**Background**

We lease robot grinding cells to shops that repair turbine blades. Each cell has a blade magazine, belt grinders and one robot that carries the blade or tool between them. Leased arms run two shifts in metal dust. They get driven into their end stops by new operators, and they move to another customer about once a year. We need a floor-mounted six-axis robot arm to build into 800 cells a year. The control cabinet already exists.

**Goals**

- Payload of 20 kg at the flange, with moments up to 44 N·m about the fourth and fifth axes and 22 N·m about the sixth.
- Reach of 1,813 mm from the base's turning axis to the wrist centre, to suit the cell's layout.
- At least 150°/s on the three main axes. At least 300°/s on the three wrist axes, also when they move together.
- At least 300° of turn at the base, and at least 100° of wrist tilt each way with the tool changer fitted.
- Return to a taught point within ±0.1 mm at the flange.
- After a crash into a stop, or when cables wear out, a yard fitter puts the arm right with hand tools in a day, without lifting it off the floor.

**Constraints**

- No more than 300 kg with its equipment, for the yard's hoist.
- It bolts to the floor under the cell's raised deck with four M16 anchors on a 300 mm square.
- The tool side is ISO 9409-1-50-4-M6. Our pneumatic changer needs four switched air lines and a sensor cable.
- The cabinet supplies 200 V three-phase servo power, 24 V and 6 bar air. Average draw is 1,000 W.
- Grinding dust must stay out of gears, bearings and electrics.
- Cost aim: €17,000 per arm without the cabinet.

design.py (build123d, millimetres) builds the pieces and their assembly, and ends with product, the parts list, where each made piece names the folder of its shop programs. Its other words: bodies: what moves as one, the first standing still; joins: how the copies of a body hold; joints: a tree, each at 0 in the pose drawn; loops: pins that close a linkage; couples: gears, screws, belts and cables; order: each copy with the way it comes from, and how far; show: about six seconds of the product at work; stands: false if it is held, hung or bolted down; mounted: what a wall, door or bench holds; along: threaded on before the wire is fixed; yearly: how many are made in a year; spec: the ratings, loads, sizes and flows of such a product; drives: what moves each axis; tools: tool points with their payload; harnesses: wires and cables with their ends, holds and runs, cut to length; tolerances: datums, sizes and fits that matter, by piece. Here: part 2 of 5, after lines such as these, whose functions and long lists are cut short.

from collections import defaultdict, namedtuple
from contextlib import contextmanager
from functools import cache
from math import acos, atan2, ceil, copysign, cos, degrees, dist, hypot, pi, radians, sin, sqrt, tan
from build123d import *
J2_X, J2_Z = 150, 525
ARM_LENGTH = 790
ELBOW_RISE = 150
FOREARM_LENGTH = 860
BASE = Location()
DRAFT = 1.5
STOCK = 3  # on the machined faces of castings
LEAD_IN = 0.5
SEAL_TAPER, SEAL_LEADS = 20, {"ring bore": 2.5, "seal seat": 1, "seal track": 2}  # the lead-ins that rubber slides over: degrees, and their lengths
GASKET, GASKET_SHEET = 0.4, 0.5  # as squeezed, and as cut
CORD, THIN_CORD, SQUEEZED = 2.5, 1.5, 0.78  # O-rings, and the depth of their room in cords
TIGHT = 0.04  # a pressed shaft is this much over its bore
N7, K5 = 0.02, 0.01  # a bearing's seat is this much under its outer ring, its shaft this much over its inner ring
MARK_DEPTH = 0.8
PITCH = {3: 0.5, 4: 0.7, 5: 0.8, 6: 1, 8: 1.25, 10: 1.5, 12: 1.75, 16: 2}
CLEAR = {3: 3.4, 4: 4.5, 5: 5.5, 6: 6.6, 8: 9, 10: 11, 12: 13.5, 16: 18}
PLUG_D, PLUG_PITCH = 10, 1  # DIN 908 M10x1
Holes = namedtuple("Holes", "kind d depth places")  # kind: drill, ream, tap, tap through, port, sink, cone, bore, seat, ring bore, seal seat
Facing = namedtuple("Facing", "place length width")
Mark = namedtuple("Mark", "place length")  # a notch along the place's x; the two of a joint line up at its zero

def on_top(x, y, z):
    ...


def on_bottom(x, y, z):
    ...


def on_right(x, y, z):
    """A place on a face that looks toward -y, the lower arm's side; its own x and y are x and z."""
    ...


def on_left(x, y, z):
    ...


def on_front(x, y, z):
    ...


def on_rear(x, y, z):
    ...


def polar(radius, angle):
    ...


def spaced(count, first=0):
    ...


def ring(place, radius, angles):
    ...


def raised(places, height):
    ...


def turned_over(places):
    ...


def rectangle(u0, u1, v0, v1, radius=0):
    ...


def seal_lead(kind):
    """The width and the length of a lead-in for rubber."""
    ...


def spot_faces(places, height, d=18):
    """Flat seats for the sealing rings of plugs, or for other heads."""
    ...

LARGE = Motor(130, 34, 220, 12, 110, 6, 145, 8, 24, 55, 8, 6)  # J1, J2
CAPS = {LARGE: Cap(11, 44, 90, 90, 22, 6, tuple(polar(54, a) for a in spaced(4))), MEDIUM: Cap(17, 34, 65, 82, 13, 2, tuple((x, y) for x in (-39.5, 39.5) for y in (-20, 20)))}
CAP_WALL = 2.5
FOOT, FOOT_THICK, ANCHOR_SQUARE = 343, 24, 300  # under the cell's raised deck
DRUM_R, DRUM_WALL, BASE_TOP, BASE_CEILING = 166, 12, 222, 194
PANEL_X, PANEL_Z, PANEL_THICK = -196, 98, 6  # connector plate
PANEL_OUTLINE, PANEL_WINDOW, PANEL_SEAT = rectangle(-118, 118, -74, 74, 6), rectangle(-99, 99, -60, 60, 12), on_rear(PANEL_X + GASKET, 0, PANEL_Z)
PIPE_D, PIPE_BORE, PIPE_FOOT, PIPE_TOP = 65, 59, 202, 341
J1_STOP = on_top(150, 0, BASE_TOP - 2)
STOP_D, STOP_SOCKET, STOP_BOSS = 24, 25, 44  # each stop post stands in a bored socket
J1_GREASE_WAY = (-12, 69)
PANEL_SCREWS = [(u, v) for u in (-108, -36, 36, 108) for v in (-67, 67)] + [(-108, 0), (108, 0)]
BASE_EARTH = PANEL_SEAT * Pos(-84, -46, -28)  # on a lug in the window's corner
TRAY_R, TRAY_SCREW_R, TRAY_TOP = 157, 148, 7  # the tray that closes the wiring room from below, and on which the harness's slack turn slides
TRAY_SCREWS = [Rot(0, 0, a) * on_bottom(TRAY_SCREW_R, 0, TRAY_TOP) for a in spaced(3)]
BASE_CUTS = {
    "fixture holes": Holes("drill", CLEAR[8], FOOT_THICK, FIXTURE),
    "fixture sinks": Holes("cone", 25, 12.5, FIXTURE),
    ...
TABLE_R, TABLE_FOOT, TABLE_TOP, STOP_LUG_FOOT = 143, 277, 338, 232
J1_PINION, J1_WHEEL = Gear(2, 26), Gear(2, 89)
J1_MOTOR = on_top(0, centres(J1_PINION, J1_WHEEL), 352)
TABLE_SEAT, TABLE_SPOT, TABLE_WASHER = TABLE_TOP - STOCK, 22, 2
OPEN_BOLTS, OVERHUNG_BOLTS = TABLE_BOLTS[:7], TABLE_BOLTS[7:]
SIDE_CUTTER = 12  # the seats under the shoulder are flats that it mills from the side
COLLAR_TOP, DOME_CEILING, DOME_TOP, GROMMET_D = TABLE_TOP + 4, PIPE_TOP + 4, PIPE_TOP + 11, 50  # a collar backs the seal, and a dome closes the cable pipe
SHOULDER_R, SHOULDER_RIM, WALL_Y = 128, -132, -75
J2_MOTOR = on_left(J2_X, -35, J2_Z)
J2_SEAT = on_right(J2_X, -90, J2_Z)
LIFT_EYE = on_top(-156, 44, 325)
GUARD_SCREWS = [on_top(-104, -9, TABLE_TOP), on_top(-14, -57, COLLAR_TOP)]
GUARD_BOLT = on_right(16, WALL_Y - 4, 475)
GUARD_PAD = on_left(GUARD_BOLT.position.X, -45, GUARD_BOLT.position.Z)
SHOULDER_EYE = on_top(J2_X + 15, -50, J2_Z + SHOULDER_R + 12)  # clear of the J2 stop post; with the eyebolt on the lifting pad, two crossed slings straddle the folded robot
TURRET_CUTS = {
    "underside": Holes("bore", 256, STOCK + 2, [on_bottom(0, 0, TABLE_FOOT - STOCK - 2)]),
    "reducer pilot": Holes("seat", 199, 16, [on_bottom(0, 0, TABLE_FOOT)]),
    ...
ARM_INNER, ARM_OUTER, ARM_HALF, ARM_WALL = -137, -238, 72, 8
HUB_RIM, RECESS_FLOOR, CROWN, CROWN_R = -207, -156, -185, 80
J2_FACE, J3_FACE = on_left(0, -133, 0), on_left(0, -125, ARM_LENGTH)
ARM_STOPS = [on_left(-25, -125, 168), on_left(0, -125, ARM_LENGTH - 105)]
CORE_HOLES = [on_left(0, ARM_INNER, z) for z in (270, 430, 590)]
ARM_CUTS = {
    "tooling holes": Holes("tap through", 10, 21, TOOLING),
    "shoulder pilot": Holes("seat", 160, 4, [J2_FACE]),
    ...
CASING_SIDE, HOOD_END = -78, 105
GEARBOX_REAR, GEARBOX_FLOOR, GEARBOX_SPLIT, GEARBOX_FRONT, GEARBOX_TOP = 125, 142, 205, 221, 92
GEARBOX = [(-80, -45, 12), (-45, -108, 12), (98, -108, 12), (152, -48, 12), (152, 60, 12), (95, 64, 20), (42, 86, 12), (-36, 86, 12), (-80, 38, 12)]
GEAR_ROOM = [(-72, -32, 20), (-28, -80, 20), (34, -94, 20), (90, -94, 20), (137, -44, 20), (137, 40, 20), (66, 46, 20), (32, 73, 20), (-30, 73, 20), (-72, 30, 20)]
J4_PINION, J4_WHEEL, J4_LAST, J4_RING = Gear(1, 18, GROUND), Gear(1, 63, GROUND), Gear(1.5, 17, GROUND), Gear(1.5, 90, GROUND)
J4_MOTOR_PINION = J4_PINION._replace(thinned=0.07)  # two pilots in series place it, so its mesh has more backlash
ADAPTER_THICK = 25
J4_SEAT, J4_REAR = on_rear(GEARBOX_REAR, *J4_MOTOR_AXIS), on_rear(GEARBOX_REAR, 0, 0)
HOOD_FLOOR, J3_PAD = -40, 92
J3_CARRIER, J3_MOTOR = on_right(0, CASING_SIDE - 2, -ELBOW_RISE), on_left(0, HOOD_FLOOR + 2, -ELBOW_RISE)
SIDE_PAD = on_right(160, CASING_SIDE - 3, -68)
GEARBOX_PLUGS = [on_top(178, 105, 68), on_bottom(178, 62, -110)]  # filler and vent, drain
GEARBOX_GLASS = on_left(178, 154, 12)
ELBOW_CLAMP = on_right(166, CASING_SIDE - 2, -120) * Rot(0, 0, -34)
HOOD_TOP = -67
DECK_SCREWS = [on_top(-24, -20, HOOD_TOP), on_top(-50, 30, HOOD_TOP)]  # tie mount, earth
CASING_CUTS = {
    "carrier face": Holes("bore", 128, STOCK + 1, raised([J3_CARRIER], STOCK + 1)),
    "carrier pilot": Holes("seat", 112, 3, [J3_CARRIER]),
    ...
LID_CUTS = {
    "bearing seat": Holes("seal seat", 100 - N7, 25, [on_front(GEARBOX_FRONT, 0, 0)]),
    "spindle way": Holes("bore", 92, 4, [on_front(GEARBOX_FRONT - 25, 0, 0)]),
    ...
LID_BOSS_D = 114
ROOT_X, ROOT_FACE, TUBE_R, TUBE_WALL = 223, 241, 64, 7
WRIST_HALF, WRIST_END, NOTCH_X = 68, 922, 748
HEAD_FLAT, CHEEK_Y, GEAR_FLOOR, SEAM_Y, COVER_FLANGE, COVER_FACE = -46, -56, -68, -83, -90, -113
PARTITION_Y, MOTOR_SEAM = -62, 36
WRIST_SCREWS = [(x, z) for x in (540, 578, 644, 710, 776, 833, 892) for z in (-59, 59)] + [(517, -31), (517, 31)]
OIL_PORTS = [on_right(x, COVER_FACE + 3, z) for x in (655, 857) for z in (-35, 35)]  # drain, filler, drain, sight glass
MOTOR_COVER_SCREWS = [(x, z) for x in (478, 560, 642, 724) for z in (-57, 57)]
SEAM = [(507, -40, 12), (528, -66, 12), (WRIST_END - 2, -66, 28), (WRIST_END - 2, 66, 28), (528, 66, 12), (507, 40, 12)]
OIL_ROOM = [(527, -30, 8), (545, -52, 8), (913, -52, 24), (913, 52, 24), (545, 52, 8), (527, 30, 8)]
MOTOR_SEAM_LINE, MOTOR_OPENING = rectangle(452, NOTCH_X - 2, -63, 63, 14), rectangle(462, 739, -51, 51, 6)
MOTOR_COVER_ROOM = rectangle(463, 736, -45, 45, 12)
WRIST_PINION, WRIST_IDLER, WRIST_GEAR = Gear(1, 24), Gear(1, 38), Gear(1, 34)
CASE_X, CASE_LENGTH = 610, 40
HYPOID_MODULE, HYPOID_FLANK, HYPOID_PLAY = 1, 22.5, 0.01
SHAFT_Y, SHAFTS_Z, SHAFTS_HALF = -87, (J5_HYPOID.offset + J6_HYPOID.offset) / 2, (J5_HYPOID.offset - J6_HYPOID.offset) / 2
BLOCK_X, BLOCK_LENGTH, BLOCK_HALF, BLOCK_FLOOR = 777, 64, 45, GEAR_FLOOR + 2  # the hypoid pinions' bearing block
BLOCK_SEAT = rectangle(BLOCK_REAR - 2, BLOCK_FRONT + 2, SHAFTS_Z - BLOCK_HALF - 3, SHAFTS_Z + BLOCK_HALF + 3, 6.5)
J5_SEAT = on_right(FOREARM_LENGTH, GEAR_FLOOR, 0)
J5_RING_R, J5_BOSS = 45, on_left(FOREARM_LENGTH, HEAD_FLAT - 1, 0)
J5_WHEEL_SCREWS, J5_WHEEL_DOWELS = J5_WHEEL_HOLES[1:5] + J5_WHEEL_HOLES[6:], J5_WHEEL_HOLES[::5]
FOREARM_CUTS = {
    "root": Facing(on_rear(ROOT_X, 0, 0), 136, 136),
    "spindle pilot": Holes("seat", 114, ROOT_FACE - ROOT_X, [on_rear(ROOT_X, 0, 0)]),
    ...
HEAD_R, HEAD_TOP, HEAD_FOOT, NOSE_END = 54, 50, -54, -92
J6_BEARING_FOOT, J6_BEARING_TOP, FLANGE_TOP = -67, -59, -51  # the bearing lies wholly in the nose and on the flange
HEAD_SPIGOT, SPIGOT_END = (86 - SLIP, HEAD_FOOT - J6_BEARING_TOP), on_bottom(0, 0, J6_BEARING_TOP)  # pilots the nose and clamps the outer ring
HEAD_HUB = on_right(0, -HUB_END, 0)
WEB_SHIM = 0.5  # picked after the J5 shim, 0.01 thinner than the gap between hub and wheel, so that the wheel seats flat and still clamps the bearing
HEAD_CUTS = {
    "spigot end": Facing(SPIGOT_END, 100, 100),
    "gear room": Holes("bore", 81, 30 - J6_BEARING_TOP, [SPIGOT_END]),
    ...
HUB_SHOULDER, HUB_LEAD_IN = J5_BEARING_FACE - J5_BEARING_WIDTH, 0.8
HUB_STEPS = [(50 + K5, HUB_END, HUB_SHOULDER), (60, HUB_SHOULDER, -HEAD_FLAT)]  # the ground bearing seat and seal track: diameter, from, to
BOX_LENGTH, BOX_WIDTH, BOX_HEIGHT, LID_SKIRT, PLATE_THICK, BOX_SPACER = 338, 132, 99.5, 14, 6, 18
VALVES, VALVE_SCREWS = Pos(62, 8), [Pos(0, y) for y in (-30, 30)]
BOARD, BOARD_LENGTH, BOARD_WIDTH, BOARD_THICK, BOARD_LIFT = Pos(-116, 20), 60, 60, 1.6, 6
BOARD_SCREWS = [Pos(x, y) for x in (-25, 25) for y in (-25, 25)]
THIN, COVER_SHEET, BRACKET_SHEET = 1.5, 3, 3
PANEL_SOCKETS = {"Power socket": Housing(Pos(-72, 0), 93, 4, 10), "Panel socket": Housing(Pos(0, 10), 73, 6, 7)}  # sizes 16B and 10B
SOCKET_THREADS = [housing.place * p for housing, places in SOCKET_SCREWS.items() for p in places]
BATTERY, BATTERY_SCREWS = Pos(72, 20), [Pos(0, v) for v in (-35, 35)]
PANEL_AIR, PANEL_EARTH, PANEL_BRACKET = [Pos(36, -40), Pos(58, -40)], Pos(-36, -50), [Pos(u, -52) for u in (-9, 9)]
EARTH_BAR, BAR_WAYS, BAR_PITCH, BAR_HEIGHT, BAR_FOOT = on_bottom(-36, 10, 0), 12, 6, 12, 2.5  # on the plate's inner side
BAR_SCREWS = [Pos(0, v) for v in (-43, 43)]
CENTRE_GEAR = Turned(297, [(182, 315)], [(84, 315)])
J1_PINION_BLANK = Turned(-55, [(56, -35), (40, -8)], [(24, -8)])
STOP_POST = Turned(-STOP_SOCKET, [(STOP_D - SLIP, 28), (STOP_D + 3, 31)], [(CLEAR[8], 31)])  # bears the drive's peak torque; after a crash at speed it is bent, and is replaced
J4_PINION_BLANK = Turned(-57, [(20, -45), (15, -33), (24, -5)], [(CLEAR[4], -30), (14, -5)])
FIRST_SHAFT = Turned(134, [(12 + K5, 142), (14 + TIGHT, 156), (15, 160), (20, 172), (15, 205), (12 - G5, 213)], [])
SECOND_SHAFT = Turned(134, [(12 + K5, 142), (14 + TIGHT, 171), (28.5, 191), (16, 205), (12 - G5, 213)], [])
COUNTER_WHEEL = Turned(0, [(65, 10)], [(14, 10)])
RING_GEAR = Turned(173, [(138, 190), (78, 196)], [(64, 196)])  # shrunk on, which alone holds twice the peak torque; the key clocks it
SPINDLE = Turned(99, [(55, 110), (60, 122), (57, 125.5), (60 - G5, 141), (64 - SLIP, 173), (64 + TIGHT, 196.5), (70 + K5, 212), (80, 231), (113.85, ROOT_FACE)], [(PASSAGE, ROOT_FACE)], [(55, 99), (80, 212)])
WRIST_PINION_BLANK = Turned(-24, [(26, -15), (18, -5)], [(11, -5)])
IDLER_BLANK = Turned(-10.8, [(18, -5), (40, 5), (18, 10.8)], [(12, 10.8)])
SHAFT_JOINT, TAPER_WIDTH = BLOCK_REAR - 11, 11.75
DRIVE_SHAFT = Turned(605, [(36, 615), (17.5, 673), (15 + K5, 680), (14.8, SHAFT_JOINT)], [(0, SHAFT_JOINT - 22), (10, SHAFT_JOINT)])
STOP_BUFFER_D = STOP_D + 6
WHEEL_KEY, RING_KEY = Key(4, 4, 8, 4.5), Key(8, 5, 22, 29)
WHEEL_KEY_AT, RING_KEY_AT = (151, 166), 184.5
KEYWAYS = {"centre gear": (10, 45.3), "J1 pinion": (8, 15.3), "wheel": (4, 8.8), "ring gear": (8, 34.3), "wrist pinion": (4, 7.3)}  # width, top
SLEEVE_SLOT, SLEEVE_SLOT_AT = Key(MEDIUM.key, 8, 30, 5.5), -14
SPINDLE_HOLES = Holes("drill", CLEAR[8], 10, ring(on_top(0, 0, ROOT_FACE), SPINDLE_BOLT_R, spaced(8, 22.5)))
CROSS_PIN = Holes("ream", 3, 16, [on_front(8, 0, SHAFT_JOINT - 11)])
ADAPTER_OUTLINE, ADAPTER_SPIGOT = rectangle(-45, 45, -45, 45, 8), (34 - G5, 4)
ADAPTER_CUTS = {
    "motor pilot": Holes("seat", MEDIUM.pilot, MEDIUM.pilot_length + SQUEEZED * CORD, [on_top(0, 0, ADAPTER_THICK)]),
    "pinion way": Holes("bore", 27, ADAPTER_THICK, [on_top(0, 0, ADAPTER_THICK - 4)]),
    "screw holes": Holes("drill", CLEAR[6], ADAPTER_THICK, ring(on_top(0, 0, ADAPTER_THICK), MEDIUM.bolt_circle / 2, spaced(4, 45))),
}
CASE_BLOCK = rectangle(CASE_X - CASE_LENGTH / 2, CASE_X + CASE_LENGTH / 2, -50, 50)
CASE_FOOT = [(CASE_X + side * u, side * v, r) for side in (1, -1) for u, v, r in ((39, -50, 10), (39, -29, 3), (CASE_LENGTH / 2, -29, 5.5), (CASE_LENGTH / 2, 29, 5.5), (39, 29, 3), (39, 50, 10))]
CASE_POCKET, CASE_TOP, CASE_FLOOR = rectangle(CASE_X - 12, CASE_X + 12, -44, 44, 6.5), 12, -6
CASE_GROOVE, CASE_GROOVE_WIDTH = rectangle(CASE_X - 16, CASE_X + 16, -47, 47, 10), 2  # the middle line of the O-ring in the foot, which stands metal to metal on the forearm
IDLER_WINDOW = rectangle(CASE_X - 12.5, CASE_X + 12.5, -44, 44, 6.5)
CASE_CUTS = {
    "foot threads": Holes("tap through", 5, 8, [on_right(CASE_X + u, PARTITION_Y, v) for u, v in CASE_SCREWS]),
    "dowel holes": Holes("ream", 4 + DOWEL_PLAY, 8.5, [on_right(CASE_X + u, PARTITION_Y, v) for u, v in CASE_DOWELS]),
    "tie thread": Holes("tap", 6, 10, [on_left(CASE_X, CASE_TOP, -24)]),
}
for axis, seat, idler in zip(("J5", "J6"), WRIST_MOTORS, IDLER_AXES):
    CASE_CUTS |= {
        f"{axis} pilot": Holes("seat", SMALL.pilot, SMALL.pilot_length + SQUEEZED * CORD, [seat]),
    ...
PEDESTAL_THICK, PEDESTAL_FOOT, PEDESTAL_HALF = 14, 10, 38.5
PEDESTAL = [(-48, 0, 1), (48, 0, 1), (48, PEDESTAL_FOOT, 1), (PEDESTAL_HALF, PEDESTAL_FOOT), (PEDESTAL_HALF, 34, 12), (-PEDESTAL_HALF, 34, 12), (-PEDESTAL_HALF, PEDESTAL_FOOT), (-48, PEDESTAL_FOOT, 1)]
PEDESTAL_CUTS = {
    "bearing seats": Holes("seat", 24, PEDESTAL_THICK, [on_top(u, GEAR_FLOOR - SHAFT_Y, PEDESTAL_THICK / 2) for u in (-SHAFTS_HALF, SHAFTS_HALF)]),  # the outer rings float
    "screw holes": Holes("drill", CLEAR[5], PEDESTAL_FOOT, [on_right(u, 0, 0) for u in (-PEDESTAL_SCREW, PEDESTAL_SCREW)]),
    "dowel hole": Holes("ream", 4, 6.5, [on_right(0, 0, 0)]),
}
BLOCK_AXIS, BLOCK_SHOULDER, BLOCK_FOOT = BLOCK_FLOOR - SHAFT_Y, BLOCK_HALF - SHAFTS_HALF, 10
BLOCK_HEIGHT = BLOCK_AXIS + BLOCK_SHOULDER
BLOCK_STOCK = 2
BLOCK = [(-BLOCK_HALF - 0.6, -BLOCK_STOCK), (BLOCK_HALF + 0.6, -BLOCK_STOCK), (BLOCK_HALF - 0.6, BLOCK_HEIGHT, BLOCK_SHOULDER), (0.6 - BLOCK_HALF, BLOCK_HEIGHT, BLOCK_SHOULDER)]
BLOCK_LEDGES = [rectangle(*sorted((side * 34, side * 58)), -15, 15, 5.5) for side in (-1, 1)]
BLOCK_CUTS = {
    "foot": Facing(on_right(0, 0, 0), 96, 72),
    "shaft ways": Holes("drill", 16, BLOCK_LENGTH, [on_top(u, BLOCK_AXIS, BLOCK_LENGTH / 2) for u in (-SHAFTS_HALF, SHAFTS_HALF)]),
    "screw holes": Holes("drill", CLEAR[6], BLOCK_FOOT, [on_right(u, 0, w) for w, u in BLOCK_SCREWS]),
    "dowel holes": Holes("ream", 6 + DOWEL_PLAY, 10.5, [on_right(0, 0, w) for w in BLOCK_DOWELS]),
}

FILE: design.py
for side, face in (("front", on_top(0, BLOCK_AXIS, BLOCK_LENGTH / 2)), ("rear", on_bottom(0, BLOCK_AXIS, -BLOCK_LENGTH / 2))):
    BLOCK_CUTS |= {
        side: Facing(face, 96, 50),
        f"{side} cage rooms": Holes("bore", 29, TAPER_WIDTH + 1.5, ring(face, SHAFTS_HALF, spaced(2))),
        f"{side} cup seats": Holes("seat", 35 - N7, TAPER_WIDTH, ring(face, SHAFTS_HALF, spaced(2))),
    }


# ================================================================ features
def outline(corners, inset=0):
    """A face inside corners (u, v, radius) that run anticlockwise, its sides moved in by inset."""
    points, bends = [Vector(c[0], c[1]) for c in corners], []
    for k, point in enumerate(points):
        come, go = (point - points[k - 1]).normalized(), (points[(k + 1) % len(points)] - point).normalized()
        turn = atan2(come.cross(go).Z, come.dot(go))
        inward = (Vector(-come.Y, come.X) + Vector(-go.Y, go.X)).normalized()
        point, side = point + inward * (inset / cos(turn / 2)), 1 if turn > 0 else -1
        radius = max(corners[k][2] - side * inset, 0.5) if len(corners[k]) > 2 and corners[k][2] else 0
        leg = radius * tan(abs(turn) / 2)
        bends.append((point - come * leg, point + inward * (side * radius * (1 / cos(turn / 2) - 1)), point + go * leg))
    edges = []
    for bend, after in zip(bends, bends[1:] + bends[:1]):
        if (bend[2] - bend[0]).length > 1e-6:
            edges.append(Edge.make_three_point_arc(*bend))
        if (after[0] - bend[2]).length > 1e-6:
            edges.append(Edge.make_line(bend[2], after[0]))
    return Face(Wire(edges))


def prism(plane, corners, start, end):
    return Solid.extrude(plane.offset(start) * outline(corners), plane.z_dir * (end - start))


def lofted(plane, sections):
    """A ruled solid through sections (height, corners) or (height, corners, inset)."""
    return Solid.make_loft([(plane.offset(s[0]) * outline(*s[1:])).outer_wire() for s in sections], ruled=True)


def rounded(solid, plane, height, radius):
    """The solid with the edges of its end face at that height rounded."""
    rim = [e for e in solid.edges() if all(abs(plane.to_local_coords(e @ t).Z - height) < 1e-4 for t in (0, 0.5, 1))]
    return solid.fillet(radius, rim) if radius else solid


def drafted(plane, corners, start, end, edge=0, draft=DRAFT):
    """A pad that narrows from start to end, where its edge is rounded."""
    return rounded(lofted(plane, [(start, corners), (end, corners, abs(end - start) * tan(radians(draft)))]), plane, end, edge)


def spun(profile, place=BASE):
    """The solid of revolution of a profile (radius, height, corner radius) about a place's z."""
    return Solid.revolve(Plane.XZ * outline(profile), 360, Axis.Z).moved(place)


def rod(d, start, end, place=BASE):
    return Solid.make_cylinder(d / 2, abs(end - start), Plane.XY.offset(min(start, end))).moved(place)


def boss(place, d, depth, rise=0, draft=3):
    """A cast boss under a place, with stock on top of it."""
    return spun([(0, -depth), (d / 2 + (depth + rise) * tan(radians(draft)), -depth), (d / 2, rise, 1.5), (0, rise)], place)


def blend(casting, radius, feature):
    """Adds a feature to a casting, and rounds the inside corners that it makes."""
    before = casting.part
    add(feature)
    fillet(new_edges(before, feature, combined=casting.part), radius)


def hole_profile(kind, d, depth):
    r = d / 2
    if kind in ("tap", "port"):
        pitch = PLUG_PITCH if kind == "port" else PITCH[d]
        core = round(d - pitch, 1) / 2
        thread, drilled = (10, depth) if kind == "port" else (depth, depth + 2.5 * pitch)
        return [(r, 0), (r, -thread), (core, -thread), (core, -drilled), (0, -drilled - core * tan(radians(20)))]
    if kind == "ream":
        return [(r, 0), (r, -depth), (r - 0.1, -depth), (r - 0.1, -depth - 1), (0, -depth - 1 - (r - 0.1) * tan(radians(20)))]
    if kind == "seat" or kind in SEAL_LEADS:
        wide, long = seal_lead(kind) if kind in SEAL_LEADS else (LEAD_IN, LEAD_IN)
        return [(r + wide, 0), (r, -long), (r, -depth), (0, -depth)]
    if kind == "cone":
        return [(r, 0), (0, -depth)]
    if kind == "sink":
        return [(1.12 * d, 0), (CLEAR[d] / 2, CLEAR[d] / 2 - 1.12 * d), (CLEAR[d] / 2, -depth), (0, -depth)]
    return [(r, 0), (r, -depth), (0, -depth)]


def machine(*cuts):
    """Cuts faces, zero marks and groups of holes into the part that is being built."""
    for cut in cuts:
        if isinstance(cut, Facing):
            add(prism(Plane(cut.place), rectangle(-cut.length / 2, cut.length / 2, -cut.width / 2, cut.width / 2), 0, 2 * STOCK), mode=Mode.SUBTRACT)
        elif isinstance(cut, Mark):
            with BuildSketch(Plane(cut.place).offset(-MARK_DEPTH)) as floor:
                SlotCenterToCenter(cut.length, 0.1)
            with BuildSketch(Plane(cut.place).offset(MARK_DEPTH)) as mouth:
                SlotCenterToCenter(cut.length, 4 * MARK_DEPTH)
            loft([floor.sketch, mouth.sketch], ruled=True, mode=Mode.SUBTRACT)
        else:
            with Locations(*cut.places):
                add(spun([(0, 0), *hole_profile(cut.kind, cut.d, cut.depth)]), mode=Mode.SUBTRACT, clean=False)


def flanks(piece):
    """The outside and the inside of a turned piece as (radius, height), from its start to its end, with a lead-in on every edge."""
    end, sides = piece.outside[-1][1], []
    for steps, out in ((piece.outside, 1), (piece.inside or [(0, end)], -1)):
        line, start = [], piece.start
        for k, (d, stop) in enumerate(steps):
            for z, other, way in ((start, k - 1, 1), (stop, k + 1, -1)):
                rise = out * (d - steps[other][0]) / 2 if 0 <= other < len(steps) else 2
                edge = 0 if d < 5 or rise < 0.9 else LEAD_IN if rise >= 2 and d > 20 else 0.3
                wide, long = seal_lead("seal track" if out > 0 else "seal seat") if (d, z) in piece.sealed else (edge, edge)
                line += [(d / 2 - out * wide, z), (d / 2, z + way * long)][::way] if edge else [(d / 2, z)]
            start = stop
        sides.append(line)
    return sides


def turn(piece):
    outside, inside = flanks(piece)
    revolve(Plane.XZ * outline(outside + inside[::-1]), Axis.Z)


def span(piece):
    return piece.start, piece.outside[-1][1]


def toothed(piece, gear):
    """Where the step with a gear's tip diameter starts and ends."""
    k = [d for d, _ in piece.outside].index(gear.module * (gear.teeth + 2))
    return piece.outside[k - 1][1] if k else piece.start, piece.outside[k][1]


def flank_angle(gear, radius):
    """Half the angle that a 20 degree involute tooth takes at a radius."""
    involute = lambda a: tan(a) - a
    base = gear.module * gear.teeth / 2 * cos(radians(20))
    return degrees((pi / 2 - gear.thinned) / gear.teeth + involute(radians(20)) - involute(acos(min(base / radius, 1))))


def cut_teeth(gear, start, end):
    """Hobs a spur gear's teeth, the first of them on +x."""
    pitch = gear.module * gear.teeth / 2
    root, tip = pitch - 1.25 * gear.module, pitch + 1.1 * gear.module
    low = max(root, pitch * cos(radians(20)))
    radii = [root] + [low + (tip - low) * share for share in (0, 0.1, 0.3, 0.6, 1)]
    sides = [[Vector(polar(r, way * (180 / gear.teeth - flank_angle(gear, r)))) for r in radii] for way in (-1, 1)]
    edges = [Edge.make_spline(side[1:]) for side in sides] + [Edge.make_line(*side[:2]) for side in sides if low > root]
    gap = Face(Wire(edges + [Edge.make_line(sides[0][0], sides[1][0]), Edge.make_three_point_arc(sides[0][-1], (tip, 0), sides[1][-1])]))
    with PolarLocations(0, gear.teeth, 180 / gear.teeth):
        add(Solid.extrude(Pos(0, 0, start) * gap, (0, 0, end - start)), mode=Mode.SUBTRACT, clean=False)


def thread_half(pair, radius):
    """Half the thickness of a hypoid pinion's thread at a radius."""
    return pi * HYPOID_MODULE / 4 - (radius - pair.pitch_d / 2) * tan(radians(HYPOID_FLANK))


def wheel_top(pair):
    return HYPOID_MODULE - pair.pitch_d / 2 - SHAFT_Y


def cut_pinion_thread(pair):
    """Left-handed above the J5 axis, right-handed below it."""
    pitch = pi * HYPOID_MODULE
    lead, first = pitch * pair.starts, FOREARM_LENGTH - (round(pair.run_out / pitch) - 0.5) * pitch
    root, tip = pair.pitch_d / 2 - 1.25 * HYPOID_MODULE, pair.pitch_d / 2 + 1.2 * HYPOID_MODULE
    gap = Plane.XZ * outline([(r, first + way * (pitch / 2 - thread_half(pair, r))) for r, way in ((root, -1), (tip, -1), (tip, 1), (root, 1))])
    coil = Solid.sweep(gap, Edge.make_helix(lead, lead, pair.pitch_d / 2, (0, 0, first), lefthand=pair.offset > 0), is_frenet=True)
    for k in range(ceil((pair.run_out - pair.nose + pitch) / lead)):
        for angle in spaced(pair.starts):
            add(Pos(0, 0, k * lead) * Rot(0, 0, angle) * coil, mode=Mode.SUBTRACT, clean=False)


def swept_angle(pair, radius, drop, way):
    """How far round the wheel, one way, the pinion's thread reaches while it rolls through a circle that lies drop under its axis."""
    reach, rolling = sqrt((pair.pitch_d / 2 + HYPOID_MODULE) ** 2 - drop**2), HYPOID_MODULE * pair.teeth / 2
    angles = []
    for across in (reach * k / 20 for k in range(-20, 21)):
        y = pair.offset + across
        if abs(y) < radius:
            x, flank = -sqrt(radius**2 - y**2), way * (thread_half(pair, hypot(across, drop)) + HYPOID_PLAY)
            angles.append(atan2(y, x) + atan2(across, drop) * pair.starts / pair.teeth + (copysign(1, y) * x + flank) / rolling)
    return degrees(max(angles) if way > 0 else min(angles))


def cut_wheel_teeth(pair):
    """The spiral gaps in a hypoid wheel's face."""
    radii = [(pair.inside - 1 + (pair.outside - pair.inside + 2) * k / 6) / 2 for k in range(7)]
    sections = []
    for depth in (1.25, 0.5, -1.1):  # in modules under the pitch plane
        drop, height = pair.pitch_d / 2 + min(depth, 0.9) * HYPOID_MODULE, wheel_top(pair) - (1 + depth) * HYPOID_MODULE
        a, b = ([Vector(*polar(r, swept_angle(pair, r, drop, way)), height) for r in radii] for way in (-1, 1))
        sections.append(Wire([Edge.make_spline(a), Edge.make_line(a[-1], b[-1]), Edge.make_spline(b[::-1]), Edge.make_line(b[0], a[0])]))
    with PolarLocations(0, pair.teeth):
        add(Solid.make_loft(sections, ruled=True), mode=Mode.SUBTRACT, clean=False)


def splines(d, start, end):
    """The section of a splined shaft ISO 14 6x11x14, or with a larger d of its hub."""
    bars = [prism(Plane.XY.rotated((0, 0, a)), rectangle(-d, d, -1.5, 1.5), start, end) for a in (30, 90, 150)]
    return rod(11, start, end).fuse(*bars) & rod(d, start, end)


def cut_keyway(width, top, start, end):
    add(prism(Plane.XY, rectangle(0, top, -width / 2, width / 2), start, end), mode=Mode.SUBTRACT)


def key_shape(key, middle, height=None):
    """A round-ended key on a shaft along z, standing toward +x."""
    return prism(Plane.YZ, rectangle(-key.width / 2, key.width / 2, middle - key.length / 2, middle + key.length / 2, key.width / 2), key.seat, key.seat + (height or key.height))


def octagon(length, width, corner, radius=0):
    a, b = length / 2, width / 2
    return [(u, v, radius) for u, v in ((a, corner - b), (a, b - corner), (a - corner, b), (corner - a, b), (-a, b - corner), (-a, corner - b), (corner - a, -b), (a - corner, -b))]


def hexagon(flats, start, end):
    return prism(Plane.XY, [polar(flats / sqrt(3), a) for a in spaced(6)], start, end)


def folded(plane, path, thickness, start, end):
    """A sheet that lies left of a path and is bent at each of its corners, on a radius of one thickness."""
    points, near, far = [Vector(p) for p in path], [], []
    for k, point in enumerate(points):
        come = (point - points[k - 1] if k else points[1] - point).normalized()
        go = (points[k + 1] - point).normalized() if k + 1 < len(points) else come
        turn_ = atan2(come.cross(go).Z, come.dot(go))
        other = point + (Vector(-come.Y, come.X) + Vector(-go.Y, go.X)).normalized() * (thickness / cos(turn_ / 2))
        radii = (0, 0) if abs(turn_) < 1e-6 else (2 * thickness, thickness) if turn_ > 0 else (thickness, 2 * thickness)
        near.append((point.X, point.Y, radii[0]))
        far.append((other.X, other.Y, radii[1]))
    return prism(plane, near + far[::-1], start, end)


def pierce(d, places, thickness):
    """Holes through a sheet that lies on places."""
    with Locations(*places):
        Cylinder(d / 2, thickness, align=(Align.CENTER, Align.CENTER, Align.MIN), mode=Mode.SUBTRACT)


# ================================================================ castings
@cache
def base_body():
    with BuildPart() as body:
        add(drafted(Plane.XY, rectangle(-FOOT / 2, FOOT / 2, -FOOT / 2, FOOT / 2, 21), -STOCK, FOOT_THICK, 3))
        blend(body, 6, spun([(0, -STOCK), (DRUM_R + 4.5, -STOCK), (DRUM_R, 219, 10), (148, 219, 6), (143, 213, 6), (107, 213, 4), (106, BASE_TOP + STOCK), (0, BASE_TOP + STOCK)]))
        blend(body, 6, lofted(Plane.XY, [(-STOCK, rectangle(PANEL_X - 2, -90, -126, 126, 3)), (178, rectangle(PANEL_X - 2, -90, -122, 122, 3))]))  # connector box
        add(boss(J1_STOP, STOP_BOSS - 4, J1_STOP.position.Z + STOCK, 2, DRAFT))
    return body.part


@cache
def base_room():
    inside = DRUM_R - DRUM_WALL
    with BuildPart() as room:
        add(spun([(0, -STOCK), (inside + 5.5, -STOCK), (inside, BASE_CEILING + 4, 16), (104, BASE_CEILING + 4, 8), (92, BASE_CEILING - 8, 6),
                  (PIPE_BORE / 2 + 1, BASE_CEILING - 8, 8), (PIPE_BORE / 2 - 0.5, BASE_TOP + STOCK), (0, BASE_TOP + STOCK)]))
        add(drafted(Plane(PANEL_SEAT), PANEL_WINDOW, 2 + GASKET, -86))
        # lugs for the tray and the earth screw, a pad under the stop's socket, a rib round the grease outlet
        with Locations(*TRAY_SCREWS):
            add([prism(Plane.XY, rectangle(-10, 20, -11, 11, 9), -22, -2), boss(BASE, 15, 3, 2)], mode=Mode.SUBTRACT)
        add([prism(Plane(BASE_EARTH), rectangle(-20, 11, -20, 11, 8), -22, -2), boss(BASE_EARTH, 18, 3, 2)], mode=Mode.SUBTRACT)
        add(boss(J1_STOP * on_bottom(0, 0, -52), STOP_BOSS, 34), mode=Mode.SUBTRACT)
        add(drafted(Plane.XY, rectangle(J1_GREASE_WAY[0] - 12, J1_GREASE_WAY[0] + 12, 80, DRUM_R), BASE_CEILING + 6, BASE_CEILING - 6, 4), mode=Mode.SUBTRACT)
    return room.part


def make_base():
    with BuildPart() as base:
        add(base_body())
        add(base_room(), mode=Mode.SUBTRACT)
        machine(*BASE_CUTS.values())
    return base.part


@cache
def turret_body():
    motor_y, motor_z = J1_MOTOR.position.Y, J1_MOTOR.position.Z
    with BuildPart() as body:
        # table, motor pad, lifting pad with its step and the J1 stop lug, cable rib, grease boss
        add(spun([(0, TABLE_FOOT - STOCK), (125, TABLE_FOOT - STOCK), (126, TABLE_FOOT + 1), (TABLE_R, TABLE_FOOT + 1), (TABLE_R - 1, 312, 8), (129, TABLE_TOP, 3), (0, TABLE_TOP)]))
        blend(body, 6, drafted(Plane.XY, rectangle(-69, 69, motor_y - 69, motor_y + 69, 16), TABLE_FOOT + 1, motor_z + STOCK))
        add(lofted(Plane.XY, [(TABLE_FOOT + 1, rectangle(-20, 20, 175, 185)), (TABLE_FOOT + 21, rectangle(-17.2, 17.2, 175, 185))]))
        blend(body, 4, drafted(Plane.XY, rectangle(-163, -112, -60, 60, 8), TABLE_FOOT + 1, 325, 3))
        add(drafted(Plane.XY, rectangle(-133, -110, -56, 56, 3), 320, 334, 1))
        add(lofted(Plane.XY, [(STOP_LUG_FOOT, rectangle(-160, -140, -8, 8, 4)), (258, rectangle(-161, -138, -9.5, 9.5, 4)), (TABLE_FOOT + 1, rectangle(-162, -134, -32, 32, 4))]))
        blend(body, 4, drafted(Plane.YZ, [(-128, 285, 4), (-46, 285, 4), (-46, 350, 6), (-78, 348, 14), (-128, 308, 8)], -100, -80, 3))
        blend(body, 4, drafted(Plane.XY, rectangle(36, 88, -146, -90, 6), TABLE_FOOT + 1, 320, 4))
        # upright wall and shoulder bowl
        blend(body, 4, drafted(Plane.XZ, [(3, 300, 6), (100, 285, 6), (208, 285, 8), (208, 500, 6), (60, 530, 6), (3, 526, 8)], 48, -WALL_Y, 4))
        add(spun([(0, 37), (100, 37, 8), (SHOULDER_R, 72, 14), (SHOULDER_R - 1, STOCK - SHOULDER_RIM), (0, STOCK - SHOULDER_RIM)], on_right(J2_X, 0, J2_Z) * Rot(0, 0, -90)))
        add(drafted(Plane(J2_MOTOR), rectangle(-68, 68, -68, 68, 16), -6, STOCK))
        # cradle under the J2 motor
        add(drafted(Plane.XY, [(90, -60, 6), (206, -60, 6), (206, 30, 30), (110, 86, 10)], 287, 312, 4))
        add(drafted(Plane.YZ, [(-60, 300, 4), (62, 300, 4), (62, 345, 10), (-38, 450, 4), (-60, 450, 4)], 70, 86, 3))
        add(drafted(Plane.YZ, [(-60, 300, 4), (26, 300, 4), (26, 330, 10), (-38, 440, 4), (-60, 440, 4)], 198, 182, 3))
        # J2 stop rib behind, stop lug in front, bosses for the guard's bolt and the eyebolts
        add(drafted(Plane.XZ, [(-14, 330, 4), (14, 330, 4), (-6, 412, 6), (22, 424, 4), (22, 448, 4), (-42, 434, 6)], 70, 104, 3))
        add(drafted(Plane.XZ, [(180, 352, 5), (203, 352, 5), (208, 392, 5), (200, 420, 5), (180, 420, 5)], 70, 112, 3))
        add([boss(GUARD_BOLT, 22, 10, 1), boss(GUARD_PAD, 20, 5), boss(GUARD_BOLT * Pos(-5, -20, -1), 10, 8), boss(LIFT_EYE, 44, 47, 2), boss(SHOULDER_EYE, 44, 47, 2)])
        # collar and dome over the cable pipe, with a pad for the guard's foot
        add(spun([(0, TABLE_TOP - 1), (51, TABLE_TOP - 1), (50, COLLAR_TOP, 2), (41, COLLAR_TOP, 1), (40, DOME_TOP, 4), (0, DOME_TOP)]))
        add(drafted(Plane(GUARD_SCREWS[1]), rectangle(-15, 15, -10, 20, 4), TABLE_TOP - 1 - COLLAR_TOP, 0))
    return body.part


@cache
def turret_room():
    with BuildPart() as room:
        add(spun([(0, TABLE_FOOT - STOCK), (93, TABLE_FOOT - STOCK), (91, 315, 5), (39, 315, 4), (38, TABLE_TOP - 3), (35, TABLE_TOP - 1),
                  (35, DOME_CEILING, 2), (GROMMET_D / 2 - STOCK, DOME_CEILING), (GROMMET_D / 2 - STOCK, DOME_TOP), (0, DOME_TOP)]))
        add(spun([(0, -58), (51, -58), (52, -33, 4), (89, -33, 4), (90, 3, 4), (108, 3, 4), (109, 45), (0, 45)], J2_SEAT))
    return room.part


def make_turret():
    with BuildPart() as turret:
        add(turret_body())
        add(turret_room(), mode=Mode.SUBTRACT)
        with Locations(*OVERHUNG_BOLTS):
            half = (TABLE_SPOT + SIDE_CUTTER) / 2
            add(prism(Plane.XZ, rectangle(-half, half, 0, SIDE_CUTTER, SIDE_CUTTER / 2), -TABLE_SPOT / 2, TABLE_SPOT), mode=Mode.SUBTRACT)
        machine(*TURRET_CUTS.values())
    return turret.part


def arm_section(inner_half, outer_half, outer_y, radius=9):
    return [(-outer_half, outer_y, radius), (outer_half, outer_y, radius), (inner_half, ARM_INNER), (-inner_half, ARM_INNER)]


@cache
def arm_body():
    beam = arm_section(ARM_HALF, ARM_HALF - 3, ARM_OUTER)
    with BuildPart() as body:
        add(lofted(Plane.XY, [(8, arm_section(126, 103, HUB_RIM + 1)), (112, arm_section(101, 78, ARM_OUTER)), (228, beam), (682, beam),
                              (722, arm_section(74, 64, ARM_OUTER)), (ARM_LENGTH - 4, arm_section(78.5, 62, CROWN - 6))]))
        add(spun([(0, 133), (86, 133), (87, -ARM_INNER), (SHOULDER_R, -ARM_INNER), (SHOULDER_R - 0.5, 152, 12), (105, -HUB_RIM, 5), (0, -HUB_RIM)], on_right(0, 0, 0) * Rot(0, 0, 90)))
        for stop in (*ARM_STOPS, ARM_STOPS[1] * Pos(0, 18)):  # the elbow's stop boss runs into the crown
            add(boss(stop, STOP_BOSS, 14, STOCK))
        add(drafted(Plane.XZ, rectangle(-123, -90, -24, 34, 10), 150, 194, 3, draft=7))  # flat pad on the back of the hub
        for side in (-1, 1):  # a facet on each rib
            apex, brow, heel = Vector(side * 69, ARM_OUTER + 3, 676), Vector(side * 54, ARM_OUTER, 722), Vector(side * 71.5, -168, 752)
            normal = (brow - apex).cross(heel - apex) * -side
            add(prism(Plane(apex, heel - apex, normal), rectangle(-30, 160, -90, 90), 0, 30), mode=Mode.SUBTRACT)
        add(spun([(0, 122), (CROWN_R, 122), (CROWN_R + 0.5, -ARM_INNER), (CROWN_R, 155, 25), (64, -CROWN, 8), (0, -CROWN)], on_right(0, 0, ARM_LENGTH) * Rot(0, 0, -90)))
        # bolt recess at the shoulder, pocket between the ribs at the elbow
        add(drafted(Plane.XZ, [(-97, -97, 96.9), (97, -97, 96.9), (97, 30, 60), (66, 99, 20), (-66, 99, 20), (-97, 30, 60)], 2 - ARM_OUTER, 2 - RECESS_FLOOR, 4, draft=5), mode=Mode.SUBTRACT)
        add(drafted(Plane.XZ, rectangle(-42, 42, 722, 900, 10), 2 - ARM_OUTER, -CROWN, draft=3), mode=Mode.SUBTRACT)
    return body.part


@cache
def arm_room():
    half, near, far = ARM_HALF - ARM_WALL, ARM_INNER - ARM_WALL, ARM_OUTER + ARM_WALL

    def section(inner, outer, deep=far):
        return [(-outer, deep, 8), (outer, deep, 8), (inner, near, 8), (-inner, near, 8)]

    with BuildPart() as room:
        add(lofted(Plane.XY, [(112, section(90, 71)), (228, section(half, half - 3)), (682, section(half, half - 3)), (712, section(half, half - 12))]))
        for stop in ARM_STOPS:
            add(boss(stop * on_bottom(0, 0, -52), STOP_BOSS - 4, 34), mode=Mode.SUBTRACT)
        for hole in CORE_HOLES:
            add(rod(35, -ARM_WALL - 2, 0, hole))
        add(spun([(0, -47), (52, -47, 8), (63, -17, 8), (64, STOCK), (0, STOCK)], J3_FACE))
    return room.part


def make_lower_arm():
    with BuildPart() as arm:
        add(arm_body())
        add(arm_room(), mode=Mode.SUBTRACT)
        machine(*ARM_CUTS.values())
    return arm.part


HOOD = [(-58, -196, 6), (60, -196, 6), (66, -122, 10), (135, -104, 6), (135, HOOD_TOP, 6), (-74, HOOD_TOP, 8)]


@cache
def casing_body():
    with BuildPart() as body:
        # J4 gearbox with its pads
        add(lofted(Plane.YZ, [(GEARBOX_REAR + 1, GEARBOX, 9), (GEARBOX_REAR + 12, GEARBOX), (GEARBOX_SPLIT + 2, GEARBOX)]))
        add(boss(J4_REAR, 112, 4, 2))
        add(drafted(Plane(J4_SEAT), rectangle(-47, 47, -47, 47, 10), -14, 2))
        add(drafted(Plane.XY, rectangle(136, 202, -36, 36, 8), 80, GEARBOX_TOP + 2))
        blend(body, 4, boss(GEARBOX_PLUGS[0], 28, 10, 2, draft=12))
        for place in (GEARBOX_PLUGS[1], GEARBOX_GLASS):
            blend(body, 3, boss(place, 24, 6, 1.5))
        # side wall that carries J3, and the hood over its motor
        add(drafted(Plane.XZ, [(-50, -214, 30), (60, -218, 30), (186, -146, 10), (186, -40, 8), (134, 14, 8), (62, -40, 8), (40, -62, 14), (-70, -64, 12)], -HOOD_FLOOR, -CASING_SIDE, 5))
        add(spun([(0, 2), (59, 2), (76, 90), (0, 90)], J4_REAR), mode=Mode.SUBTRACT)
        add(drafted(Plane.XZ, HOOD, 50, -HOOD_END, 3, draft=1))
        for place in DECK_SCREWS:
            add(boss(place, 26, 4))
        blend(body, 4, boss(J3_CARRIER, 122, 40, STOCK, DRAFT))
        add(drafted(Plane(ELBOW_CLAMP), rectangle(-9, 9, -19, 19, 6), -10, 0))
        add(drafted(Plane(SIDE_PAD), [(-20, -21, 4), (18, -21, 4), (18, 21, 4), (-20, 21, 4), (-20, 7, 3), (-4, 7, 3), (-4, -7, 3), (-20, -7, 3)], -6, 0, 1.5))
        add(drafted(Plane(on_rear(-70, -36, -128)), rectangle(-12, 12, -7, 7, 3), -8, 0, 1.5))  # small pad on the hood's back
        lug = [polar(92, 8), polar(124, 8), polar(132, 35), polar(124, 62), polar(92, 62), polar(98, 35)]
        add(drafted(Plane.XZ, [(u, v - ELBOW_RISE, 5) for u, v in lug], 70, 112, 3))  # J3 stop lug
    return body.part


@cache
def casing_room():
    with BuildPart() as room:
        add(drafted(Plane.YZ, GEAR_ROOM, GEARBOX_SPLIT + 2, GEARBOX_FLOOR, 3, draft=1))
        add(prism(Plane.XZ, [(-51, -230), (53, -230), (53, -196), (59, -78, 10), (-65, -78, 10), (-51, -196)], -HOOD_FLOOR, -HOOD_END - 1))
        add(drafted(Plane(J3_MOTOR), rectangle(-J3_PAD / 2, J3_PAD / 2, -J3_PAD / 2, J3_PAD / 2, 8), -3, 2), mode=Mode.SUBTRACT)
    return room.part


def make_elbow_casing():
    with BuildPart() as casing:
        add(casing_body())
        add(casing_room(), mode=Mode.SUBTRACT)
        machine(*CASING_CUTS.values())
    return casing.part


@cache
def gearbox_cover_body():
    with BuildPart() as body:
        add(lofted(Plane.YZ, [(GEARBOX_SPLIT - 2, GEARBOX), (GEARBOX_FRONT - 5, GEARBOX, 0.4), (GEARBOX_FRONT, GEARBOX, 5)]))
        add(boss(on_rear(GEARBOX_FRONT - 29, 0, 0), LID_BOSS_D - 2, 11))
    return body.part


@cache
def gearbox_cover_room():
    return spun([(0, -29), (43, -29), (44, -22), (46.5, -21), (47.5, 0), (0, 0)], on_front(GEARBOX_FRONT, 0, 0))


def make_gearbox_cover():
    with BuildPart() as cover:
        add(gearbox_cover_body())
        add(gearbox_cover_room(), mode=Mode.SUBTRACT)
        with BuildSketch(Plane.YZ.offset(GEARBOX_SPLIT)):
            add(outline(GEARBOX, -2))
            Circle(LID_BOSS_D / 2, mode=Mode.SUBTRACT)
        extrude(amount=-STOCK, mode=Mode.SUBTRACT)
        machine(*LID_CUTS.values())
    return cover.part


def forearm_section(right, left, half, right_half, left_half, radius=6):
    """Highest on the parting at y = 0, with a bevel toward each side."""
    return [(right, -right_half, radius), (right * 0.55, 1 - half, 30), (0, -half), (left * 0.5, 0.5 - half, 30), (left, -left_half, radius),
            (left, left_half, radius), (left * 0.5, half - 0.5, 30), (0, half), (right * 0.55, half - 1, 30), (right, right_half, radius)]


@cache
def forearm_body():
    full = forearm_section(SEAM_Y + 4, MOTOR_SEAM - 3, WRIST_HALF + 0.5, WRIST_HALF - 1.5, 65, 2)
    with BuildPart() as body:
        add(spun([(0, ROOT_X - STOCK), (TUBE_R, ROOT_X - STOCK), (TUBE_R, 400, 200), (TUBE_R - 5.5, 444, 6), (0, 444)], on_front(0, 0, 0) * Rot(0, 0, 30)))
        blend(body, 6, lofted(Plane.YZ, [(375, forearm_section(-50, 30, 56, 26, 46, 2)), (462, forearm_section(-69, MOTOR_SEAM - 3, 66, 36, 64, 2)), (526, full), (NOTCH_X, full)]))
        add(drafted(Plane.XZ, [(u + (1 if u > FOREARM_LENGTH else -1), v * 1.012, r) for u, v, r in SEAM], -CHEEK_Y, 2 - SEAM_Y))
        add(drafted(Plane.XZ, MOTOR_SEAM_LINE, -20, -MOTOR_SEAM - 2))
        add(boss(J5_BOSS, 102, 10, 2))
    return body.part


@cache
def forearm_room():
    bore = TUBE_R - TUBE_WALL
    with BuildPart() as room:
        add(spun([(0, ROOT_X - STOCK), (54, ROOT_X - STOCK), (54, ROOT_FACE - STOCK), (36, ROOT_FACE - STOCK), (36, 268, 4), (bore, 274, 8), (bore, 396, 60), (46, 434, 16), (0, 434)], on_front(0, 0, 0)))
        add(lofted(Plane.YZ, [(416, rectangle(-42, 24, -36, 36, 14)), (464, rectangle(CHEEK_Y, 18, -49, 49, 18)),
                              (484, rectangle(CHEEK_Y, 18, -57, 57, 14)), (740, rectangle(CHEEK_Y, 18, -60, 60, 14))]))
        add(prism(Plane.XZ, MOTOR_OPENING, 40, -MOTOR_SEAM - 2))
        add(drafted(Plane.XZ, [(u - 2 * (u > FOREARM_LENGTH) + 2 * (u < FOREARM_LENGTH), v * 0.95, r) for u, v, r in OIL_ROOM], 2 - SEAM_Y, 2 - GEAR_FLOOR))
        add(rod(61, -23, 3, J5_SEAT))
    return room.part


CASE_SEAT = rectangle(CASE_X - 40, CASE_X + 40, -50.5, 50.5, 10.5)

def make_forearm():
    with BuildPart() as forearm:
        add(forearm_body())
        add(forearm_room(), mode=Mode.SUBTRACT)
        add(prism(Plane.XZ, OIL_ROOM, -GEAR_FLOOR, -SEAM_Y), mode=Mode.SUBTRACT)
        add(prism(Plane.XZ, CASE_SEAT, 30, -PARTITION_Y), mode=Mode.SUBTRACT)
        add(prism(Plane.XZ, IDLER_WINDOW, -PARTITION_Y, -GEAR_FLOOR), mode=Mode.SUBTRACT)
        add(prism(Plane.XZ, BLOCK_SEAT, -BLOCK_FLOOR, -GEAR_FLOOR), mode=Mode.SUBTRACT)
        machine(*FOREARM_CUTS.values())
    return forearm.part


def cover_crown(rear, front, half, radius):
    return [(rear, -half, 8), (front, -half, radius), (front, half, radius), (rear, half, 8)]


COVER_MOUTH = cover_crown(550, 912, 51, 24)


@cache
def wrist_cover_body():
    with BuildPart() as body:
        add(drafted(Plane.XZ, SEAM, -SEAM_Y - 2, -COVER_FLANGE, 2))
        blend(body, 2, rounded(lofted(Plane.XZ, [(-COVER_FLANGE - 1, cover_crown(546, 917.5, 54, 26)), (-COVER_FACE, cover_crown(564, 900, 48.5, 20))]), Plane.XZ, -COVER_FACE, 5))
    return body.part


@cache
def wrist_cover_room():
    with BuildPart() as room:
        sections = [(-SEAM_Y - 2, COVER_MOUTH), (-COVER_FLANGE - 2, cover_crown(551, 911, 50.5, 24)), (-COVER_FACE - 4, cover_crown(566, 898, 45.5, 18))]
        add(rounded(lofted(Plane.XZ, sections), Plane.XZ, -COVER_FACE - 4, 3))
        for place in OIL_PORTS:
            add(boss(place * Pos(0, 0, -11) * Rot(180, 0, 0), 25, 12), mode=Mode.SUBTRACT)
    return room.part


WRIST_COVER_CUTS = {
    "seam": Facing(on_left(712, SEAM_Y, 0), 430, 140),
    "screw holes": Holes("drill", CLEAR[5], SEAM_Y - COVER_FLANGE, [on_left(x, SEAM_Y, z) for x, z in WRIST_SCREWS]),
    "port spots": spot_faces(OIL_PORTS, 3, 16),
    "oil ports": Holes("port", PLUG_D, 12, OIL_PORTS),
}


def make_wrist_cover():
    with BuildPart() as cover:
        add(wrist_cover_body())
        add(wrist_cover_room(), mode=Mode.SUBTRACT)
        machine(*WRIST_COVER_CUTS.values())
    return cover.part


@cache
def motor_cover_body():
    with BuildPart() as body:
        add(rounded(lofted(Plane.XZ, [(2 - MOTOR_SEAM, MOTOR_SEAM_LINE, 0.4), (-MOTOR_SEAM - 10, MOTOR_SEAM_LINE, 0.8), (-MOTOR_SEAM - 22, MOTOR_SEAM_LINE, 8)]), Plane.XZ, -MOTOR_SEAM - 22, 5))
        for x, z in MOTOR_COVER_SCREWS:
            scallop = rectangle(x - 9, x + 9, *sorted((z * 0.85, z * 1.4)), 8)
            add(drafted(Plane.XZ, scallop, -MOTOR_SEAM - 23, -MOTOR_SEAM - 7, draft=8), mode=Mode.SUBTRACT)
    return body.part


@cache
def motor_cover_room():
    return drafted(Plane.XZ, MOTOR_COVER_ROOM, 2 - MOTOR_SEAM, -MOTOR_SEAM - 17, 4, draft=6)


MOTOR_COVER_CUTS = {
    "seam": Facing(on_right(599, MOTOR_SEAM, 0), 308, 136),
    "screw holes": Holes("drill", CLEAR[5], 7, [on_right(x, MOTOR_SEAM, z) for x, z in MOTOR_COVER_SCREWS]),
}


def make_motor_cover():
    with BuildPart() as cover:
        add(motor_cover_body())
        add(motor_cover_room(), mode=Mode.SUBTRACT)
        machine(*MOTOR_COVER_CUTS.values())
    return cover.part


@cache
def head_body():
    with BuildPart() as body:
        add(spun([(0, J6_BEARING_TOP - 2), (45, J6_BEARING_TOP - 2), (45.5, HEAD_FOOT - 2), (HEAD_R, HEAD_FOOT - 2), (HEAD_R, 28, 20), (41, HEAD_TOP + 2), (0, HEAD_TOP + 2)]))
        add(prism(Plane.XY, rectangle(-60, 60, -60, HEAD_FLAT), -60, 60), mode=Mode.SUBTRACT)
        add(boss(HEAD_HUB, 64, 34, 2, draft=1.5))
        blend(body, 4, drafted(Plane.XZ, rectangle(-31, 31, -49, 31, 10), -35, -HEAD_R - 4))
    return body.part


@cache
def head_room():
    return spun([(0, J6_BEARING_TOP - 2), (38, J6_BEARING_TOP - 2), (38, 27, 4), (28, 27, 2), (28, HEAD_TOP + 2), (0, HEAD_TOP + 2)])


def make_wrist_head():
    with BuildPart() as head:
        add(head_body())
        add(head_room(), mode=Mode.SUBTRACT)
        machine(*HEAD_CUTS.values())
        d, length = HEAD_SPIGOT
        add(spun([(d / 2, -length), (HEAD_R + 6, -length), (HEAD_R + 6, 0), (d / 2 - LEAD_IN, 0), (d / 2, -LEAD_IN)], SPIGOT_END), mode=Mode.SUBTRACT)
        for (d, top, foot), (wide, long) in zip(HUB_STEPS, ((HUB_LEAD_IN, HUB_LEAD_IN), seal_lead("seal track"))):
            add(spun([(d / 2, foot), (40, foot), (40, top), (d / 2 - wide, top), (d / 2, top - long)], on_right(0, 0, 0)), mode=Mode.SUBTRACT)
    return head.part


@cache
def block_body():
    half = BLOCK_LENGTH / 2 + BLOCK_STOCK + 1
    with BuildPart() as body:
        extrude(outline(BLOCK), half, both=True)
        add(drafted(Plane.XZ, rectangle(-50, 50, -half, half), BLOCK_STOCK, -BLOCK_HEIGHT - 1), mode=Mode.INTERSECT)
    return body.part


def make_bearing_block():
    """Carries each hypoid pinion in two taper roller bearings, back to back, against the thrust of its thread."""
    with BuildPart() as block:
        add(block_body())
        add([prism(Plane.XZ, ledge, -BLOCK_HEIGHT, -BLOCK_FOOT) for ledge in BLOCK_LEDGES], mode=Mode.SUBTRACT)
        machine(*BLOCK_CUTS.values())
    return block.part


# ================================================================ gears and shafts
def make_centre_gear():
    with BuildPart() as gear:
        turn(CENTRE_GEAR)
        cut_teeth(J1_WHEEL, *toothed(CENTRE_GEAR, J1_WHEEL))
        cut_keyway(*KEYWAYS["centre gear"], *span(CENTRE_GEAR))
    return gear.part


def make_j1_pinion():
    with BuildPart() as pinion:
        turn(J1_PINION_BLANK)
        cut_teeth(J1_PINION, *toothed(J1_PINION_BLANK, J1_PINION))
        cut_keyway(*KEYWAYS["J1 pinion"], *span(J1_PINION_BLANK))
    return pinion.part


def make_j4_pinion():
    with BuildPart() as pinion:
        turn(J4_PINION_BLANK)
        cut_teeth(J4_MOTOR_PINION, *toothed(J4_PINION_BLANK, J4_MOTOR_PINION))
        add(key_shape(SLEEVE_SLOT, SLEEVE_SLOT_AT), mode=Mode.SUBTRACT)
    return pinion.part


def make_first_countershaft():
    with BuildPart() as shaft:
        turn(FIRST_SHAFT)
        cut_teeth(J4_PINION, *toothed(FIRST_SHAFT, J4_PINION))
        add(key_shape(WHEEL_KEY, WHEEL_KEY_AT[0]), mode=Mode.SUBTRACT)
    return shaft.part


def make_second_countershaft():
    with BuildPart() as shaft:
        turn(SECOND_SHAFT)
        cut_teeth(J4_LAST, *toothed(SECOND_SHAFT, J4_LAST))
        add(key_shape(WHEEL_KEY, WHEEL_KEY_AT[1]), mode=Mode.SUBTRACT)
    return shaft.part


def make_counter_wheel():
    with BuildPart() as wheel:
        turn(COUNTER_WHEEL)
        cut_teeth(J4_WHEEL, *toothed(COUNTER_WHEEL, J4_WHEEL))
        cut_keyway(*KEYWAYS["wheel"], *span(COUNTER_WHEEL))
    return wheel.part


def make_ring_gear():
    with BuildPart() as gear:
        turn(RING_GEAR)
        cut_teeth(J4_RING, *toothed(RING_GEAR, J4_RING))
        cut_keyway(*KEYWAYS["ring gear"], *span(RING_GEAR))
    return gear.part


def make_spindle():
    with BuildPart() as spindle:
        turn(SPINDLE)
        add(key_shape(RING_KEY, RING_KEY_AT), mode=Mode.SUBTRACT)
        machine(SPINDLE_HOLES)
    return spindle.part


def make_wrist_pinion():
    with BuildPart() as pinion:
        turn(WRIST_PINION_BLANK)
        cut_teeth(WRIST_PINION, *toothed(WRIST_PINION_BLANK, WRIST_PINION))
        cut_keyway(*KEYWAYS["wrist pinion"], *span(WRIST_PINION_BLANK))
    return pinion.part


def make_idler():
    with BuildPart() as idler:
        turn(IDLER_BLANK)
        cut_teeth(WRIST_IDLER, *toothed(IDLER_BLANK, WRIST_IDLER))
    return idler.part


def make_drive_shaft():
    with BuildPart() as shaft:
        turn(DRIVE_SHAFT)
        cut_teeth(WRIST_GEAR, *toothed(DRIVE_SHAFT, WRIST_GEAR))
        machine(CROSS_PIN)
    return shaft.part


# ================================================================ other turned and milled pieces
def make_turned(piece, *cuts):
    """Pipes, spacers, posts, rings and flanges: a turned profile and its holes."""
    with BuildPart() as part:
        turn(piece)
        machine(*cuts)
    return part.part


def make_stop_buffer():
    d, length = STOP_POST.outside[0]
    with BuildPart() as buffer:
        with BuildSketch():
            Circle(STOP_BUFFER_D / 2)
            Circle(d / 2 - TIGHT, mode=Mode.SUBTRACT)
        extrude(amount=length)
    return buffer.part


def make_motor_adapter():
    with BuildPart() as adapter:
        extrude(outline(ADAPTER_OUTLINE), ADAPTER_THICK)
        Cylinder(ADAPTER_SPIGOT[0] / 2, ADAPTER_SPIGOT[1], align=(Align.CENTER, Align.CENTER, Align.MAX))
        machine(*ADAPTER_CUTS.values())
    return adapter.part


def make_drive_case():
    with BuildPart() as case:
        add(prism(Plane.XZ, CASE_FOOT, -PARTITION_Y - 8, -PARTITION_Y))
        add(prism(Plane.XZ, CASE_BLOCK, -CASE_TOP, -PARTITION_Y))
        add(prism(Plane.XZ, CASE_POCKET, -CASE_FLOOR, -PARTITION_Y), mode=Mode.SUBTRACT)
        with BuildSketch(Plane.XZ.offset(-PARTITION_Y)):
            add(outline(CASE_GROOVE, -CASE_GROOVE_WIDTH / 2))
            add(outline(CASE_GROOVE, CASE_GROOVE_WIDTH / 2), mode=Mode.SUBTRACT)
        extrude(amount=-SQUEEZED * THIN_CORD, mode=Mode.SUBTRACT)
        machine(*CASE_CUTS.values())
    return case.part


def make_pedestal():
    with BuildPart() as pedestal:
        extrude(outline(PEDESTAL), PEDESTAL_THICK / 2, both=True)
        machine(*PEDESTAL_CUTS.values())
    return pedestal.part


# ================================================================ moulded caps
def cap_shape(motor, wall):
    """An encoder cap's outside, or with a wall its inside."""
    cap = CAPS[motor]
    skirt, dome = octagon(motor.side, motor.side, motor.corner, 6), octagon(cap.dome_length, cap.dome_width, cap.dome_corner, 14)
    with BuildPart() as shape:
        add(rounded(lofted(Plane.XY, [(0, skirt, wall), (cap.skirt - wall, skirt, wall + 0.5)]), Plane.XY, cap.skirt - wall, 3 - wall))
        add(rounded(lofted(Plane.XY, [(cap.skirt - 4, dome, wall), (cap.height - wall, dome, wall + cap.dome_taper)]), Plane.XY, cap.height - wall, 5 - wall))
        if motor is LARGE and not wall:  # a rib on each side of every screw
            with PolarLocations(cap.dome_length / 2, 4):
                add([lofted(Plane.XY, [(cap.skirt - 1, rectangle(-2.5, 4, v - 1.3, v + 1.3)), (cap.height - 6, rectangle(-6.5, -4, v - 0.7, v + 0.7))]) for v in (-11, 11)])
        for x, y in cap.screws if wall else []:
            add(Solid.make_cone(3.8, 4.05, cap.skirt, Plane((x, y, 0))), mode=Mode.SUBTRACT)
    return shape.part


def cap_pins(motor):
    return [Solid.make_cone(2.4, 2.2, CAPS[motor].skirt, Plane((x, y, 0))) for x, y in CAPS[motor].screws]


def make_encoder_cap(motor):
    with BuildPart() as cap:
        add(cap_shape(motor, 0))
        add(cap_shape(motor, CAP_WALL), mode=Mode.SUBTRACT)
        add(cap_pins(motor), mode=Mode.SUBTRACT)
    return cap.part


# ================================================================ sheet pieces
def make_web_shim():
    with BuildPart() as shim:  # it covers the end of the head's hub
        add(make_ring(32.5, 49.5, WEB_SHIM))
        pierce(CLEAR[5], J5_WHEEL_SCREWS, WEB_SHIM)
        pierce(CLEAR[4], J5_WHEEL_DOWELS, WEB_SHIM)
    return shim.part


def make_gasket(outside, inside, holes):
    with BuildPart() as gasket:
        with BuildSketch():
            add(outline(outside))
            add(outline(inside), mode=Mode.SUBTRACT)
            for d, points in holes:
                with Locations(*points):
                    Circle(d / 2, mode=Mode.SUBTRACT)
        extrude(amount=GASKET_SHEET)
    return gasket.part


GASKETS = {
    "panel": (PANEL_OUTLINE, PANEL_WINDOW, [(5.2, PANEL_SCREWS)]),
    "wrist": (SEAM, OIL_ROOM, [(5.2, WRIST_SCREWS)]),
    "motor": (MOTOR_SEAM_LINE, MOTOR_OPENING, [(5.2, MOTOR_COVER_SCREWS)]),
}
PANEL_THREADS = [Holes("tap through", 4, PANEL_THICK, raised(SOCKET_THREADS + [BATTERY * p for p in BATTERY_SCREWS] + turned_over([EARTH_BAR * p for p in BAR_SCREWS]), PANEL_THICK)),
                 Holes("tap through", 6, PANEL_THICK, raised([PANEL_EARTH, *PANEL_BRACKET], PANEL_THICK))]
PLATE_THREADS = [Holes("tap through", 4, PLATE_THICK, [VALVES * p for p in VALVE_SCREWS]), Holes("tap through", 3, PLATE_THICK, [BOARD * p for p in BOARD_SCREWS])]


def make_connector_plate():
    with BuildPart() as plate:
        with BuildSketch():
            add(outline(PANEL_OUTLINE))
            for housing in PANEL_SOCKETS.values():
                with Locations(housing.place):
                    RectangleRounded(36, housing.length - 7, 2, mode=Mode.SUBTRACT)
            with Locations(*PANEL_SCREWS):
                Circle(CLEAR[5] / 2, mode=Mode.SUBTRACT)
            with Locations(BATTERY, *PANEL_AIR):
                Circle(6.25, mode=Mode.SUBTRACT)
        extrude(amount=PANEL_THICK)
        machine(*PANEL_THREADS)
    return plate.part


def make_base_tray():
    with BuildPart() as plate:
        with BuildSketch(Plane.XY.offset(TRAY_TOP)):
            Circle(TRAY_R)
            with PolarLocations(TRAY_SCREW_R, len(TRAY_SCREWS)):
                Circle(CLEAR[5] / 2, mode=Mode.SUBTRACT)
        extrude(amount=-THIN)
    return plate.part
